We supply pipettes and plastic ware to diagnostic and research laboratories.
They need sterile filter tips for 10 µL pipettes, sold 96 to a lidded rack and thrown away after one use.

1. Pipette: its cone is 3.1 mm across at the end and widens by 0.07 mm per mm. It should seat 4.5 to 5.5 mm deep, with no more than 50 N a tip. A sleeve about 6 mm across slides down round the cone to push the tip off; that should take no more than 30 N.
2. Doses run from 0.5 to 10 µL. The filter keeps aerosol out of the pipette, and must stay dry even if 20 µL is drawn by mistake.
3. The lowest 30 mm of the tip must pass a 3 mm opening, and the user must see the liquid.
4. Tips stand 8 by 12 at 9 mm, for eight-channel pipettes. On a bench, the rack must bear eight being pressed on at once, with no tip's point touching anything.
5. One thumb opens the lid with no more than 20 N. Open, it is clear of the pipette and can't be parted from its rack by accident. Shut, it holds when the full rack is lifted by it. If the shut rack is turned over, every tip stays in its place.
6. The shut rack keeps dust off between uses, but need not be airtight. Empty places show without opening it.
7. Shut, it measures no more than 140 x 110 x 72 mm; full, it weighs no more than 130 g.
8. Racks are wrapped, sterilised by electron beam, kept at -10 to 70 °C and wiped with 70% ethanol.
9. We need 500,000 racks a year. This is a cheap consumable, and cost counts at every step.
10. We have a tool room with milling, turning and spark erosion, sheet-metal work, metal sintering, 3D printing, thermoforming, and injection moulding with a clean room. Outside firms supply filters, films, labels, rubber parts, springs and sterilising.

## Design

**What a pipette does to the rack**

The hard load is seating. I aim for 40 N a tip, inside the 50 N allowed, so an eight-channel pipette pushes down with 8 x 40 = 320 N along one column. Everything from the deck of tips down to the bench must carry that. Other loads are small: the full rack weighs 1.1 N, and a thumb gives at most 20 N.

**A closed box with a table in it**

The points need a closed floor below them and the tips need a table near their tops. A mould cannot form the space between the two in one piece, so the table is a separate deck on a skirt, standing in a base.

A lift-off lid would be simplest, but it gets parted from its rack. A lid that stops upright stands in the way of the hand. Mine swings 180° and lies on the bench. That works because base and lid are both 32 mm high, with the hinge axis at the seam. Open, the rack takes about 186 mm of bench depth.

The height adds up as 1.8 mm to the top of the floor, 2.8 mm of air, 45 mm of tip, 13.2 mm of headroom and 1.2 mm of lid: 64 mm.

Base and lid are polypropylene (PP), tinted but clear. Polystyrene is clearer, but it is more brittle where snaps must flex, and ethanol can craze it under load. The deck is black PP, so that clear tips stand out from it. Box walls are 1.2 mm. Walls of 2 mm would add about 0.8 mm x 46,000 mm² x 0.0009 g/mm³ = 33 g and take the rack from 113 g to 146 g, over the limit.

**A socket that grips by stretching**

The socket copies the cone's taper: 3.4 mm at the rim, less 0.07 mm per mm. A 4.0 mm mouth guides the cone in. A sealing ring, 0.02 mm proud and 1.8 mm down, touches first, when the cone is 3.7 mm deep; the taper follows at 4.3 mm. At 4.7 mm the cone is 0.03 mm too big for the taper and 0.07 mm too big for the ring. That stretches the plastic by 0.9% and 2.1%, which PP bears for one use. I estimate 40 N to seat and 25 N to eject. A second ring at 10.2 mm can seal a slimmer cone that reaches that deep.

The sleeve pushes on a flat rim between 4.0 and 5.8 mm across.

**Dose, air gap and filter**

Below the socket the barrel is 2.8 mm across and narrows from there, so the lowest 33.3 mm is slim. Its wall is 0.35 to 0.29 mm, then 0.25 mm in the upper nose and 0.2 mm at the 0.35 mm orifice.

The filter is a bought pellet of porous, hydrophobic polyethylene, 2.0 mm across and 3.9 mm long. Our shop sinters only metal. The barrel's bore narrows, so a plain pellet wedges itself. With its top 23 mm below the rim it is squeezed by 7.5% at the top and 11.8% at the bottom, which closes the way round it. A step in the bore would hold it too, but the taper is needed anyway to free the mould's core.

The room below the filter is 18.2 + 7.8 + 1.5 = 27.5 µL. A 10 µL dose rises about 10 mm and leaves 8 mm of air.

**Hanging 96 tips**

Each tip hangs on the ends of eight ribs, 4.3 mm below its rim. A solid collar of the same size would be about 1.2 mm thick there, slow to cool and stiff against the cone. With ribs the wall between them stays near 0.6 mm. The ribs' ends bear on about 2.4 mm² outside the hole's mouth: 40 / 2.4 = 17 MPa.

The deck's holes narrow from 4.5 to 4.3 mm over 1.5 mm, following the socket with 0.3 mm of play. A tip can thus sit 0.15 mm off centre, and its mouth accepts a cone 0.45 mm off.

**Carrying 320 N to the bench**

A plain 2 mm table fails. A column of tips spans the deck's short side, about 78 mm between the skirt's walls, and bends it with 3,340 N·mm. Even if a solid strip 50 mm wide shared that, the stress would be 100 MPa.

So walls 16 mm deep run both ways under the table and make a cell for each tip. They are 1 mm thick at the top and 0.7 mm at the bottom. If only the two walls beside the column work, with the table between them, the stress at their lower edges is 3,340 / 107 = 31 MPa and the sag about 1.1 mm. PP yields at about 33 MPa. At the full 50 N a tip the same sum gives 39 MPa, which is too much. The cross walls spread the load further, but their share must be worked out, and the walls made deeper if it is too small. Then this margin needs a test.

The skirt leans out to stand above a rim 0.6 mm high under the base. The force goes straight down, and the floor does not bend. A barb at each end of the deck catches 0.8 mm in a window of the base and keeps the deck down.

**Hinge and clasp**

A thin moulded web could join lid and base in one piece. It would have to flex at each opening, after irradiation and sometimes in the cold, where PP is brittle. I use pins instead. Two eyes on the lid press down between springy cheeks on the base, and four 2.3 mm pins snap in by 0.6 mm. The cheeks flex once, before irradiation.

One hook in the middle of a long thin wall would simply bow the wall away. So each half has a hook and a ledge, 7.6 mm apart. As the hooks pass, each front wall is pushed in at one and out at the other; it twists, which is far stiffer. The hooks catch 0.6 mm on 45° faces. The lid's thumb tab is turned up by 20° and reaches 3.1 mm past the ledge, so a thumb gets under it.

A band on the lid laps the seam by 1 mm against dust. It is left out for 43 mm at the clasp and 16.6 mm at each hinge.

**Moulds for 48 million tips**

All four of our own pieces are injection moulded.

- Tip: 64 cavities need 750,000 shots a year, about 1,040 hours at 5 s. The mould parts and gates at the flange, away from the seal. The rings are shallow enough to strip off the core.
- Deck: it is gated in the middle of the table. The parting climbs the leaning sides of the pads behind the barbs, so no slides are needed.
- Base: two small slides form the end windows. The parting runs through the hinge pins.
- Lid: it is gated in a dimple on top. Each eye's bore is three slots open along the pull, so it needs no slide.

**Putting it together**

Push a filter into each tip. Press the deck into the base until both barbs click. Drop in 96 tips, snap on the lid and shut it. Then wrap and irradiate. A further tip is shown beside the rack, point down as used; it is not part of the pack.

**Check against the brief**

1. Seating depth and forces: 4.7 mm, 40 N and 25 N by estimate; to be tested. A socket only 0.014 mm tighter would stop the cone at 4.5 mm with the same push, so the moulding tolerance must be settled first.
2. Room for 20 µL: met, 27.5 µL. Aerosol barrier and airflow: to be tested.
3. Slim reach: met; the lowest 30 mm is at most 2.71 mm across. Liquid visible: met, clear PP.
4. Grid: met, 8 by 12 at 9 mm. Eight tips at once: open, at 31 MPa for 40 N a tip but 39 MPa for 50 N; to be tested once the cross walls' share is known. Points clear of the floor: to be tested with it; 2.8 mm of air less an estimated 1.4 mm of sag at 50 N a tip leaves 1.4 mm.
5. Thumb force: about 7.5 N straight up but 18 N if the thumb also presses inward; to be tested. Open lid clear of the pipette: met; it reaches 34.5 mm above the bench, and the tips' rims are at 49.6 mm. Staying attached: to be tested, since each pin catches by only 0.6 mm. Lifting by the lid: an estimated 25 N of hold against 1.1 N; to be tested. Turned over: met; a tip rises 13.2 mm and 27.5 mm stays below the deck's top. Whether each drops back cleanly is to be tested.
6. Dust: to be tested, since the band has gaps. Empty places visible: met through the clear lid; any label on its panel must be clear too, as it lies over tips.
7. Size: met, 126 x 96 x 64 mm over band, tab and hinges, of 140 x 110 x 72 mm. Mass: met, 113 g of 130 g.
8. Ethanol: met by PP. Sterility, storage at 70 °C, and the snaps after irradiation and at -10 °C: to be tested, in PP grades stabilised against radiation, which are still to be chosen. 
9. Cost: not costed. The volume suits moulding, but the cost of moulds, pieces and assembly must be worked out before release.

The tip mould's long, thin core is the main risk in production: if it bends, the 0.25 mm wall goes uneven.

design.py (build123d, millimetres) builds the pieces and their assembly, and ends with product, the parts list, where each made piece names the folder of its shop programs. Its other words: bodies: what moves as one, the first standing still; joins: how the copies of a body hold; joints: a tree, each at 0 in the pose drawn; after: joints that move first; holds_by: the pair that keeps a setting, or hand, or load; stops: copies that meet at the end of a range; order: each copy with the way it comes from, and how far; show: about six seconds of the product at work; comes_out: pulls right out; beside: lies by the product; carries: the load of its use; yearly: how many are made in a year; spec: the ratings, loads, sizes and flows of such a product.

FILE: design.py
"""Extended-length 10 µL filter tips: a hinged rack of 96, and a single tip beside it."""
from math import cos, radians, sin, tan

from build123d import *


# Tip. Pairs are (diameter, depth below the rim).
TIP_LENGTH = 45
FLANGE_D, FLANGE_DEPTH = 5.9, 0.45
COLLAR_DEPTH, SOCKET_DEPTH, NECK_DEPTH, BARREL_DEPTH, NOSE_DEPTH = 4.3, 11.1, 11.7, 35.2, 41.1
TIP_OUTSIDE = [
    (5.8, 0), (FLANGE_D, FLANGE_DEPTH), (5.5, 0.75),  # flange, which the ejector pushes on
    (4.5, 0.75), (4.3, COLLAR_DEPTH),  # collar between the ribs
    (4.2, COLLAR_DEPTH), (3.35, SOCKET_DEPTH),  # socket
    (2.8, NECK_DEPTH), (2.16, BARREL_DEPTH),  # barrel, ending in a slight step
    (2.08, BARREL_DEPTH), (1.5, NOSE_DEPTH), (0.75, TIP_LENGTH),  # nose
]
SOCKET_D, SOCKET_TAPER = 3.4, 0.07  # standard "tip 10" socket, for the "tip cone 10"
MOUTH_D, MOUTH_DEPTH = 4.0, 0.5  # lead-in for the cone
BORE_TOP_D, BORE_LOW_D, BORE_NOSE_D, ORIFICE_D = 2.1, 1.58, 1.0, 0.35
RING_DEPTHS, RING_WIDTH = (1.8, 10.2), 0.35
RING_HEIGHT = 0.02
RIB_COUNT, RIB_D, RIB_WIDTH, RIB_DRAFT = 8, 5.6, 0.75, 1
FILTER_LENGTH, FILTER_DEPTH = 3.9, 23
FILTER_FREE_D = 2  # as sold; the tapering bore squeezes it by a tenth
FILTER_D = 1.86  # the squeezed plug follows the bore and is drawn as a cylinder

# Box: base and lid are equally high. Length, width and corner radius hold at the seam.
WALL = 1.2
BOX = BOX_L, BOX_W, BOX_R = 123, 86, 6
HALF_H, EDGE_R, DRAFT = 32, 1.6, 1
PLAY = 0.2  # between mouldings
SHUT_OFF = 5  # draft where the mould's steel shuts on steel
STAND_H = 0.6  # the standing rim keeps a bowed floor off the bench
BAND_WALL, BAND_PLAY, BAND_H, BAND_LAP, BAND_GAP = 0.9, 0.4, 3, 1, 43
PANEL, PANEL_AT, PANEL_DEPTH = (41, 16, 4), (29, -22), 0.2
DIMPLE_D, DIMPLE_DEPTH, PIP_D = 5, 0.2, 1.6

# Clasp: each half has a thumb tab, a hook, and a ledge for the other's hook.
CLASP_T, TAB_L, TAB_OUT, TAB_R, TAB_PLAY = 1, 7.5, 2.2, 1, 0.15
LID_TAB_T, LID_TAB_OUT, LID_TAB_TILT = 1.5, 4.5, 20  # turned up, so that a thumb gets under it past hook and ledge
LEDGE_L, LEDGE_OUT = 9.5, 1.1
HOOK_X, HOOK_W, HOOK_OUT, HOOK_H, HOOK_ROOT_H, HOOK_EDGE_R = 3.8, 2.2, 2.6, 2.5, 2.8, 0.7
HOOK_PLAY, HOOK_CATCH, BARB_LAND, BARB_W, WINDOW_W = 0.15, 0.6, 0.3, 1.2, 1

# Hinges: each has an eye on the lid, and two springy cheeks on the base whose pins snap into it.
HINGE_X, HINGE_OUT, LUG_R, CHEEK_W, CHEEK_H = 30, 3.8, 2.4, 1.5, 5
PIN_D, PIN_CATCH, EYE_W, SADDLE_W = 2.3, 0.6, 12, 1.2
LID_SWING = 180  # the open lid lies on the bench

# Deck: a table on a wider skirt. Length, width and corner radius hold at the top of each.
COLUMNS, ROWS, PITCH = 12, 8, 9  # standard "pitch 9"
HOLE_D, HOLE_MOUTH_D, HOLE_LEAD = 4.3, 4.5, 1.5
DECK, DECK_TOP, DECK_EDGE_R = (112, 75, 4), 45.3, 0.5
SKIRT, STEP_H, SKIRT_DRAFT = (116, 79, 5), 8.5, 2
DECK_T, CELL_H, CELL_WALL, CELL_DRAFT, FOOT_H = 2, 16, 1, 0.5, 1.5
SNAP_L, SNAP_Z, SNAP_H, SNAP_CATCH, SNAP_LAND, SNAP_HOLD, PAD_L = 16, 12, 2.6, 0.8, 0.5, 60, 20
SINGLE_TIP_AT = (105, -30, TIP_LENGTH)  # a tip out of the rack, point down as it is used

SLOPE = tan(radians(DRAFT))
FRONT, HINGE_Y = -BOX_W / 2, BOX_W / 2 + HINGE_OUT
HOOK_Y, BARB_Z = FRONT - LEDGE_OUT - HOOK_PLAY, -CLASP_T - PLAY / 2
BASE_H = HALF_H - STAND_H
DECK_H = DECK_TOP - STAND_H - WALL
FLOOR_INSET = WALL + (BASE_H - WALL) * SLOPE
SNAP_X = BOX_L / 2 - WALL - (HALF_H - SNAP_Z) * SLOPE
CREST_Z = SNAP_Z - PLAY - SNAP_CATCH / tan(radians(SNAP_HOLD)) - DECK_TOP
RIM_Z = DECK_TOP + COLLAR_DEPTH


def grown(outline, by):
    """Length, width and corner radius of an outline that is larger all round."""
    length, width, radius = outline
    return length + 2 * by, width + 2 * by, radius + by


def socket_point(depth, proud=0):
    return (SOCKET_D - SOCKET_TAPER * depth) / 2 - proud, -depth


def tip_bore():
    """The passage from mouth to orifice, with the two sealing rings."""
    lower = [(BORE_TOP_D, NECK_DEPTH), (BORE_LOW_D, BARREL_DEPTH), (BORE_NOSE_D, NOSE_DEPTH), (ORIFICE_D, TIP_LENGTH)]
    with BuildPart() as bore:
        with BuildSketch(Plane.XZ):
            Polygon((0, 0), (MOUTH_D / 2, 0), socket_point(MOUTH_DEPTH), socket_point(SOCKET_DEPTH),
                    *[(d / 2, -depth) for d, depth in lower], (0, -TIP_LENGTH), align=None)
            for depth in RING_DEPTHS:
                with BuildLine():
                    ring = ThreePointArc(socket_point(depth - RING_WIDTH / 2), socket_point(depth, RING_HEIGHT),
                                         socket_point(depth + RING_WIDTH / 2))
                    Line(ring @ 1, ring @ 0)
                make_face(mode=Mode.SUBTRACT)
        revolve(axis=Axis.Z)
    return bore.part


def make_tip():
    with BuildPart() as tip:
        with BuildSketch(Plane.XZ):
            Polygon((0, 0), *[(d / 2, -depth) for d, depth in TIP_OUTSIDE], (0, -TIP_LENGTH), align=None)
        revolve(axis=Axis.Z)
        with BuildSketch(Plane.XY.offset(-FLANGE_DEPTH)):  # ribs: the tip hangs on their ends
            with PolarLocations(RIB_D / 2, RIB_COUNT, start_angle=180 / RIB_COUNT):
                Rectangle((RIB_D - SOCKET_D) / 2, RIB_WIDTH, align=(Align.MAX, Align.CENTER))
        extrude(amount=FLANGE_DEPTH - COLLAR_DEPTH, taper=RIB_DRAFT)
        add(tip_bore(), mode=Mode.SUBTRACT)
    return tip.part


def make_filter():
    """A sintered plug from a filter maker: air passes through its pores, droplets lodge in them."""
    with BuildPart() as plug:
        with BuildSketch():
            Circle(FILTER_D / 2)
        extrude(amount=-FILTER_LENGTH)
    return plug.part


def box_form(height, inset=0):
    """One half of the box as a solid, standing on the seam; with an inset, the room in it."""
    with BuildPart() as form:
        with BuildSketch():
            RectangleRounded(*grown(BOX, -inset))
        extrude(amount=height - inset, taper=DRAFT)
        fillet(form.edges().group_by(Axis.Z)[-1], EDGE_R - inset)
    return form.part


def hook_window():
    """The opening through which the mould forms the barb's holding face."""
    with BuildPart() as window:
        with Locations((HOOK_X, HOOK_Y, BARB_Z)):
            Box(BARB_W, WINDOW_W, 2 * HOOK_H, align=(Align.CENTER, Align.MIN, Align.MIN))
    return window.part


def box_half(height, tab_t, tab_out, tab_tilt=0):
    """What base and lid share. Barb and ledge bear on each other at 45°, and the front walls twist to let them pass."""
    ledge_end, barb = HOOK_W / 2 - HOOK_X, HOOK_PLAY + HOOK_CATCH
    with BuildPart() as half:
        with BuildSketch(Plane.XZ.offset(-FRONT - WALL)):  # hook
            with Locations((HOOK_X, (HOOK_ROOT_H - HOOK_H) / 2)):
                SlotOverall(HOOK_ROOT_H + HOOK_H, HOOK_W, rotation=90)
        extrude(amount=WALL + HOOK_OUT)
        fillet(half.edges().group_by(Axis.Y)[0], HOOK_EDGE_R)
        with Locations((HOOK_X, HOOK_Y, 0)):
            Box(TAB_L, BOX_W, HALF_H, align=(Align.CENTER, Align.MIN, Align.MAX), mode=Mode.SUBTRACT)
        with BuildSketch(Pos(TAB_PLAY, FRONT) * Rot(X=-tab_tilt)):  # thumb tab
            with Locations((0, -tab_out)):
                RectangleRounded(TAB_L, tab_out + TAB_R, TAB_R, align=Align.MIN)
        split(extrude(amount=tab_t, mode=Mode.PRIVATE), Plane.XY, mode=Mode.ADD)
        with BuildPart() as ledge:
            with BuildSketch():
                Polygon((ledge_end - LEDGE_L, FRONT + WALL), (ledge_end - LEDGE_L, FRONT), (ledge_end - HOOK_W, FRONT - LEDGE_OUT),
                        (ledge_end, FRONT - LEDGE_OUT), (ledge_end, FRONT + WALL), align=None)
            extrude(amount=CLASP_T)
            chamfer(ledge.edges().group_by(Axis.Z)[-1].sort_by(Axis.Y)[:2], HOOK_CATCH)
        add(box_form(height))
        add([box_form(height, WALL), hook_window()], mode=Mode.SUBTRACT)
        with BuildSketch(Plane.YZ.offset(HOOK_X)):  # barb: lead-in, land and holding face
            Polygon((HOOK_Y, PLAY - HOOK_H), (HOOK_Y + barb, BARB_Z - BARB_LAND), (HOOK_Y + barb, BARB_Z),
                    (HOOK_Y, BARB_Z + barb), align=None)
        extrude(amount=BARB_W / 2, both=True)
    return half.part


def lug_outline(root):
    """Side view of a hinge lug, from its root on the back wall round the axis."""
    wall_y = (BOX_W - WALL) / 2
    with BuildSketch() as lug:
        Polygon((wall_y, 0), (HINGE_Y, 0), (HINGE_Y, LUG_R), (wall_y, root), align=None)
        with Locations((HINGE_Y, 0)):
            Circle(LUG_R)
    return lug.sketch


def snap_window():
    """The opening in the base's end wall that the deck's barb fills."""
    with BuildPart() as window:
        with BuildSketch(Plane.YZ.offset(SNAP_X - PLAY)):
            with Locations((0, HALF_H - SNAP_Z)):
                Rectangle(SNAP_L + 2 * PLAY, SNAP_H + PLAY, align=(Align.CENTER, Align.MIN))
        extrude(amount=2 * WALL)
    return window.part


def make_base():
    """Built upside down, standing on its seam as the lid does."""
    cheek_x, pin_end = HINGE_X + EYE_W / 2 + PLAY, HINGE_X + EYE_W / 2 - SADDLE_W - PIN_CATCH
    with BuildPart() as base:
        with BuildSketch(Plane.YZ.offset(pin_end)):  # hinge pin
            with Locations((HINGE_Y, 0)):
                Circle(PIN_D / 2)
        extrude(amount=cheek_x - pin_end)
        with BuildSketch(Plane.XZ.offset(-HINGE_Y)):  # its lead-in faces the lid
            Polygon((pin_end, 0), (pin_end, -PIN_D), (pin_end + 2 * (PIN_CATCH + PLAY), -PIN_D), align=None)
        extrude(amount=PIN_D, both=True, mode=Mode.SUBTRACT)
        with BuildSketch(Plane.YZ.offset(cheek_x)):
            add(lug_outline(CHEEK_H))
        extrude(amount=CHEEK_W)
        mirror(about=Plane.YZ.offset(HINGE_X))
        mirror(about=Plane.YZ)
        add(box_half(BASE_H, CLASP_T, TAB_OUT))
        with BuildSketch(Plane.XY.offset(BASE_H)):  # standing rim, right under the deck's skirt
            RectangleRounded(*grown(BOX, -BASE_H * SLOPE - EDGE_R))
            RectangleRounded(*grown(BOX, -BASE_H * SLOPE - EDGE_R - WALL), mode=Mode.SUBTRACT)
        extrude(amount=STAND_H)
        with PolarLocations(0, 2):
            add(snap_window(), mode=Mode.SUBTRACT)
    return base.part


def eye_slots(up):
    """An eye's bore is three slots in a row: the middle one is open upward, the two at its ends downward."""
    half, lean = EYE_W / 2 - SADDLE_W, EYE_W * tan(radians(SHUT_OFF))
    with BuildPart() as slots:
        with BuildSketch(Plane.YZ.offset(HINGE_X)):
            with Locations((HINGE_Y, LUG_R / 2 if up else -LUG_R / 2)):
                SlotCenterToCenter(LUG_R, PIN_D + PLAY, rotation=90)
        extrude(amount=EYE_W / 2, both=True)
        with BuildSketch(Plane.XZ.offset(-HINGE_Y)):  # the slots meet on leaning faces
            with Locations((HINGE_X, -PIN_D / 2)):
                Polygon((lean - half, -EYE_W), (half - lean, -EYE_W), (half + lean, EYE_W), (-half - lean, EYE_W), align=None)
        extrude(amount=LUG_R, both=True, mode=Mode.INTERSECT if up else Mode.SUBTRACT)
        mirror(about=Plane.YZ)
    return slots.part


def make_lid():
    with BuildPart() as lid:
        with BuildSketch(Plane.XY.offset(-BAND_LAP)):  # dust band over the seam
            RectangleRounded(*grown(BOX, BAND_PLAY + BAND_WALL))
        extrude(amount=BAND_H)
        fillet(lid.edges().group_by(Axis.Z)[-1], BAND_WALL)
        with BuildSketch():
            RectangleRounded(*grown(BOX, BAND_PLAY))
        extrude(amount=-BAND_LAP, mode=Mode.SUBTRACT)
        add(box_form(HALF_H, WALL), mode=Mode.SUBTRACT)
        with Locations((0, FRONT)):  # it is open at the clasp, and where the cheeks spring
            Box(BAND_GAP, BOX_R, HALF_H, mode=Mode.SUBTRACT)
        with Locations((-HINGE_X, -FRONT), (HINGE_X, -FRONT)):
            Box(EYE_W + 2 * (PLAY + CHEEK_W + PIN_CATCH), BOX_R, HALF_H, mode=Mode.SUBTRACT)
        add(box_half(HALF_H, LID_TAB_T, LID_TAB_OUT, LID_TAB_TILT))
        with BuildSketch(Plane.YZ.offset(-HINGE_X), Plane.YZ.offset(HINGE_X)):  # hinge eyes
            add(lug_outline(LUG_R))
        extrude(amount=EYE_W / 2, both=True)
        add([eye_slots(up=True), eye_slots(up=False)], mode=Mode.SUBTRACT)
        with BuildSketch(Plane.XY.offset(HALF_H)):  # label panel
            with Locations(PANEL_AT):
                RectangleRounded(*PANEL)
        extrude(amount=-PANEL_DEPTH, mode=Mode.SUBTRACT)
        with BuildSketch(Plane.XY.offset(HALF_H)):  # dimple round the gate's pip
            Circle(DIMPLE_D / 2)
            Circle(PIP_D / 2, mode=Mode.SUBTRACT)
        extrude(amount=-DIMPLE_DEPTH, mode=Mode.SUBTRACT)
    return lid.part


def deck_form(inset=0, top=0):
    """The deck as a solid, hanging from its top; with insets, the room under it."""
    skirt_h = DECK_H - STEP_H
    with BuildPart() as form:
        with BuildSketch(Plane.XY.offset(-DECK_H)):
            RectangleRounded(*grown(SKIRT, skirt_h * tan(radians(SKIRT_DRAFT)) - inset))
        extrude(amount=skirt_h - inset, taper=SKIRT_DRAFT)
        fillet(form.edges().group_by(Axis.Z)[-1], DECK_EDGE_R)
        with BuildSketch(Plane.XY.offset(-STEP_H - inset)):
            RectangleRounded(*grown(DECK, (STEP_H + inset) * SLOPE - inset))
        extrude(amount=STEP_H + inset - top, taper=DRAFT)
        fillet(form.edges().group_by(Axis.Z)[-1], DECK_EDGE_R)
    return form.part


def deck_holes():
    """Each narrows through its lead-in to a throat, and is drafted from there down."""
    with BuildPart() as hole:
        with BuildSketch(Plane.XZ):
            Polygon((0, 0), (0, -DECK_T), (HOLE_D / 2 + (DECK_T - HOLE_LEAD) * SLOPE, -DECK_T), (HOLE_D / 2, -HOLE_LEAD),
                    (HOLE_MOUTH_D / 2, 0), align=None)
        revolve(axis=Axis.Z)
    return [place * hole.part for place in GridLocations(PITCH, PITCH, COLUMNS, ROWS)]


def make_deck():
    foot = grown(BOX, -FLOOR_INSET - PLAY)
    root_x, pad_x, crest_x = foot[0] / 2 - WALL, SNAP_X - PLAY, SNAP_X + SNAP_CATCH
    top_z = CREST_Z + (SNAP_CATCH + PLAY) / tan(radians(SNAP_HOLD))
    with BuildPart() as deck:
        with BuildSketch(Plane.XZ):  # a pad covers the base's window from inside
            Polygon((root_x, FOOT_H - DECK_H), (foot[0] / 2, FOOT_H - DECK_H), (pad_x, top_z), (root_x, top_z), align=None)
        extrude(amount=PAD_L / 2, both=True)
        draft(deck.faces().filter_by(Axis.Y), Plane.XY.offset(CREST_Z), SHUT_OFF)  # the parting climbs its leaning sides
        with BuildSketch(Plane.XZ):  # its barb: the skirt's free end wall is the spring, and a firm pull frees it
            Polygon((root_x, top_z - SNAP_H), (pad_x, top_z - SNAP_H), (crest_x, CREST_Z - SNAP_LAND), (crest_x, CREST_Z),
                    (pad_x, top_z), (root_x, top_z), align=None)
        extrude(amount=SNAP_L / 2, both=True)
        mirror(about=Plane.YZ)
        with BuildSketch(Plane.XY.offset(-DECK_H)):  # the foot centres it in the base
            RectangleRounded(*foot)
        extrude(amount=FOOT_H)
        chamfer(deck.edges().group_by(Axis.Z)[0], EDGE_R - WALL)
        add(deck_form())
        with BuildPart(mode=Mode.SUBTRACT):  # a cell for each tip: its walls carry the table and keep a lifted tip upright
            add(deck_form(WALL, DECK_T))
            for grid, wall in (((PITCH, 0, COLUMNS - 1, 1), (CELL_WALL, BOX_W)), ((0, PITCH, 1, ROWS - 1), (BOX_L, CELL_WALL))):
                with BuildSketch(Plane.XY.offset(-DECK_T)):
                    with GridLocations(*grid):
                        Rectangle(*wall)
                extrude(amount=-CELL_H, taper=CELL_DRAFT, mode=Mode.SUBTRACT)
        add(deck_holes(), mode=Mode.SUBTRACT)
    return deck.part


# The rack's places, from the front left corner, and last the single tip.
TIP_PLACES = [Pos(Z=RIM_Z) * place for place in GridLocations(PITCH, PITCH, COLUMNS, ROWS)] + [Pos(SINGLE_TIP_AT)]

if __name__ == "__main__":
    tip, plug = make_tip(), make_filter()
    assembly = Compound(children=[
        Location((0, 0, HALF_H), (0, 180, 0)) * make_base(),  # Base-1
        Location((0, 0, DECK_TOP)) * make_deck(),  # Deck-1
        Location((0, 0, HALF_H)) * make_lid(),  # Lid-1
        *[place * tip for place in TIP_PLACES],  # Tip
        *[place * Pos(Z=-FILTER_DEPTH) * plug for place in TIP_PLACES],  # Filter
    ])

TIPS = [f"Tip-{n + 1}" for n in range(len(TIP_PLACES))]
FILTERS = [f"Filter-{n + 1}" for n in range(len(TIP_PLACES))]
FIRST_MOUTH = list(TIP_PLACES[0].position)
THUMB = [HOOK_X, FRONT - LID_TAB_OUT * cos(radians(LID_TAB_TILT)), HALF_H + LID_TAB_OUT * sin(radians(LID_TAB_TILT))]
LID_FRONT = [0, FRONT + BOX_R, 2 * HALF_H]
UP = [0, 0, 1]
SEATING_N, EJECTING_N = 40, 25  # the cone is then 4.7 deep, and ring and socket bear on it with 200 N

product = {
    "name": "10 µL filter pipette tips, racked",
    "yearly": 500000,
    "pieces": {
        "Tip": {"folder": "tip", "material": "PP medical", "finish": "clear"},
        "Filter": {"bought": f"porous sintered PE filter plug {FILTER_FREE_D} x {FILTER_LENGTH}, hydrophobic, 20 µm pores",
                   "material": "UHMW-PE", "finish": "white plastic", "grams": 0.007},
        "Deck": {"folder": "deck", "material": "PP", "finish": "black plastic"},
        "Base": {"folder": "base", "material": "PP", "finish": "#d8d49a clear plastic"},
        "Lid": {"folder": "lid", "material": "PP", "finish": "#d8d49a clear plastic"},
    },
    "bodies": {"rack": ["Base-1"], "lid": ["Lid-1"], "tip": ["Tip-1", "Filter-1"]},
    "beside": [TIPS[-1], FILTERS[-1]],
    "joins": [
        ["Deck-1", "Base-1", "snap"],
        ["Lid-1", "Base-1", "snap"],  # the pins snap into the eyes, which then turn on them
        *[[plug, tip, "press"] for plug, tip in zip(FILTERS, TIPS)],
        *[[tip, "Deck-1", "rests"] for tip in TIPS[1:-1]],  # each lifts out as Tip-1 does
    ],
    "joints": [
        {"name": "lid", "type": "hinge", "on": "rack", "moves": "lid", "at": [0, HINGE_Y, HALF_H], "axis": [-1, 0, 0],
         "range": [0, LID_SWING], "holds_by": ["Lid-1", "Base-1"]},  # the hooks hold a pull of 25 N on its sides; unlatched it swings freely
        {"name": "pick", "type": "slide", "on": "rack", "moves": "tip", "at": FIRST_MOUTH, "axis": UP,
         "range": [0, TIP_LENGTH], "comes_out": True, "after": {"lid": LID_SWING}},  # it can also turn in its hole
    ],
    "stops": [
        {"joint": "lid", "at": 0, "between": ["Lid-1", "Base-1"]},
        {"joint": "pick", "at": 0, "between": ["Tip-1", "Deck-1"]},
    ],
    "order": [
        {"put": ["Base-1"]},
        {"put": ["Deck-1"], "from": UP, "travel": DECK_H},
        {"group": "tips", "steps": [{"put": TIPS}, {"put": FILTERS, "from": UP, "travel": BARREL_DEPTH}]},
        {"put": ["@tips"], "from": UP, "travel": TIP_LENGTH},
        {"put": ["Lid-1"], "from": UP, "travel": HALF_H},
    ],
    "show": [
        {"move": {"lid": LID_SWING}, "seconds": 1.8},
        {"move": {"pick": TIP_LENGTH}, "seconds": 1.5},
        {"move": {"pick": 0}, "seconds": 1.2},
        {"move": {"lid": 0}, "seconds": 1.5},
    ],
    "carries": [{"on": ["Deck-1"], "newtons": ROWS * SEATING_N}],  # a column of tips seated at once
    "spec": {
        "mates": [["Tip-1", "tip 10"], ["Deck-1", "pitch 9"]],
        "wetted": ["Tip-1"],
        "meets": ["water", "ethanol"],
        "range_c": [-20, 80],
        "grams": 113,
        "flows": [{"of": "water", "bar": 0.01, "in": [*FIRST_MOUTH[:2], RIM_Z - TIP_LENGTH + 0.5],
                   "out": [*FIRST_MOUTH[:2], RIM_Z - FILTER_DEPTH - FILTER_LENGTH - 1], "bore": ORIFICE_D}],
        "acts": [
            {"act": "undo the clasp and open the lid", "joint": "lid", "from": 0, "to": LID_SWING, "grip": "Lid-1", "at": THUMB,
             "hold": "Base-1", "by": [["Lid-1", "Base-1"]], "source": "worked",
             "curve": [[0, 0.1], [0.38, 7.5], [0.55, 4.5], [0.6, -1.2], [0.95, -4], [1.3, 0.13], [65, 0], [150, -0.15], [LID_SWING, -0.13]]},
            {"act": "tip on", "mate": "tip cone 10", "grip": "Tip-1", "at": FIRST_MOUTH, "hold": "Base-1", "source": "worked",
             "by": ["Tip-1"], "curve": [[0, 0], [3.7, 0], [4.3, 12], [4.7, SEATING_N]]},
            {"act": "draw the tip out with the pipette", "joint": "pick", "from": 0, "to": TIP_LENGTH, "grip": "Tip-1", "at": FIRST_MOUTH,
             "hold": "Base-1", "by": ["pipette"], "curve": [[0, 0.0013], [TIP_LENGTH, 0.0013]], "source": "worked"},
            {"act": "tip eject", "mate": "tip cone 10", "grip": "Tip-1", "at": FIRST_MOUTH, "source": "worked",
             "by": ["Tip-1"], "curve": [[0, 0], [0.05, EJECTING_N], [0.4, 8], [1, 0], [4, 0]]},
            {"act": "shut the lid", "joint": "lid", "from": LID_SWING, "to": 0, "grip": "Lid-1", "at": LID_FRONT,
             "hold": "Base-1", "by": [["Lid-1", "Base-1"]], "source": "worked",
             "curve": [[LID_SWING, 0.13], [150, 0.15], [65, 0], [1.3, -0.13], [0.56, 10], [0.5, 2], [0.4, 2], [0.38, -3], [0, 0]]},
            {"act": "lift", "grip": "Base-1", "at": [0, FRONT, HALF_H / 2], "by": [], "curve": [[0, 1.1], [50, 1.1]], "source": "worked"},
        ],
    },
}
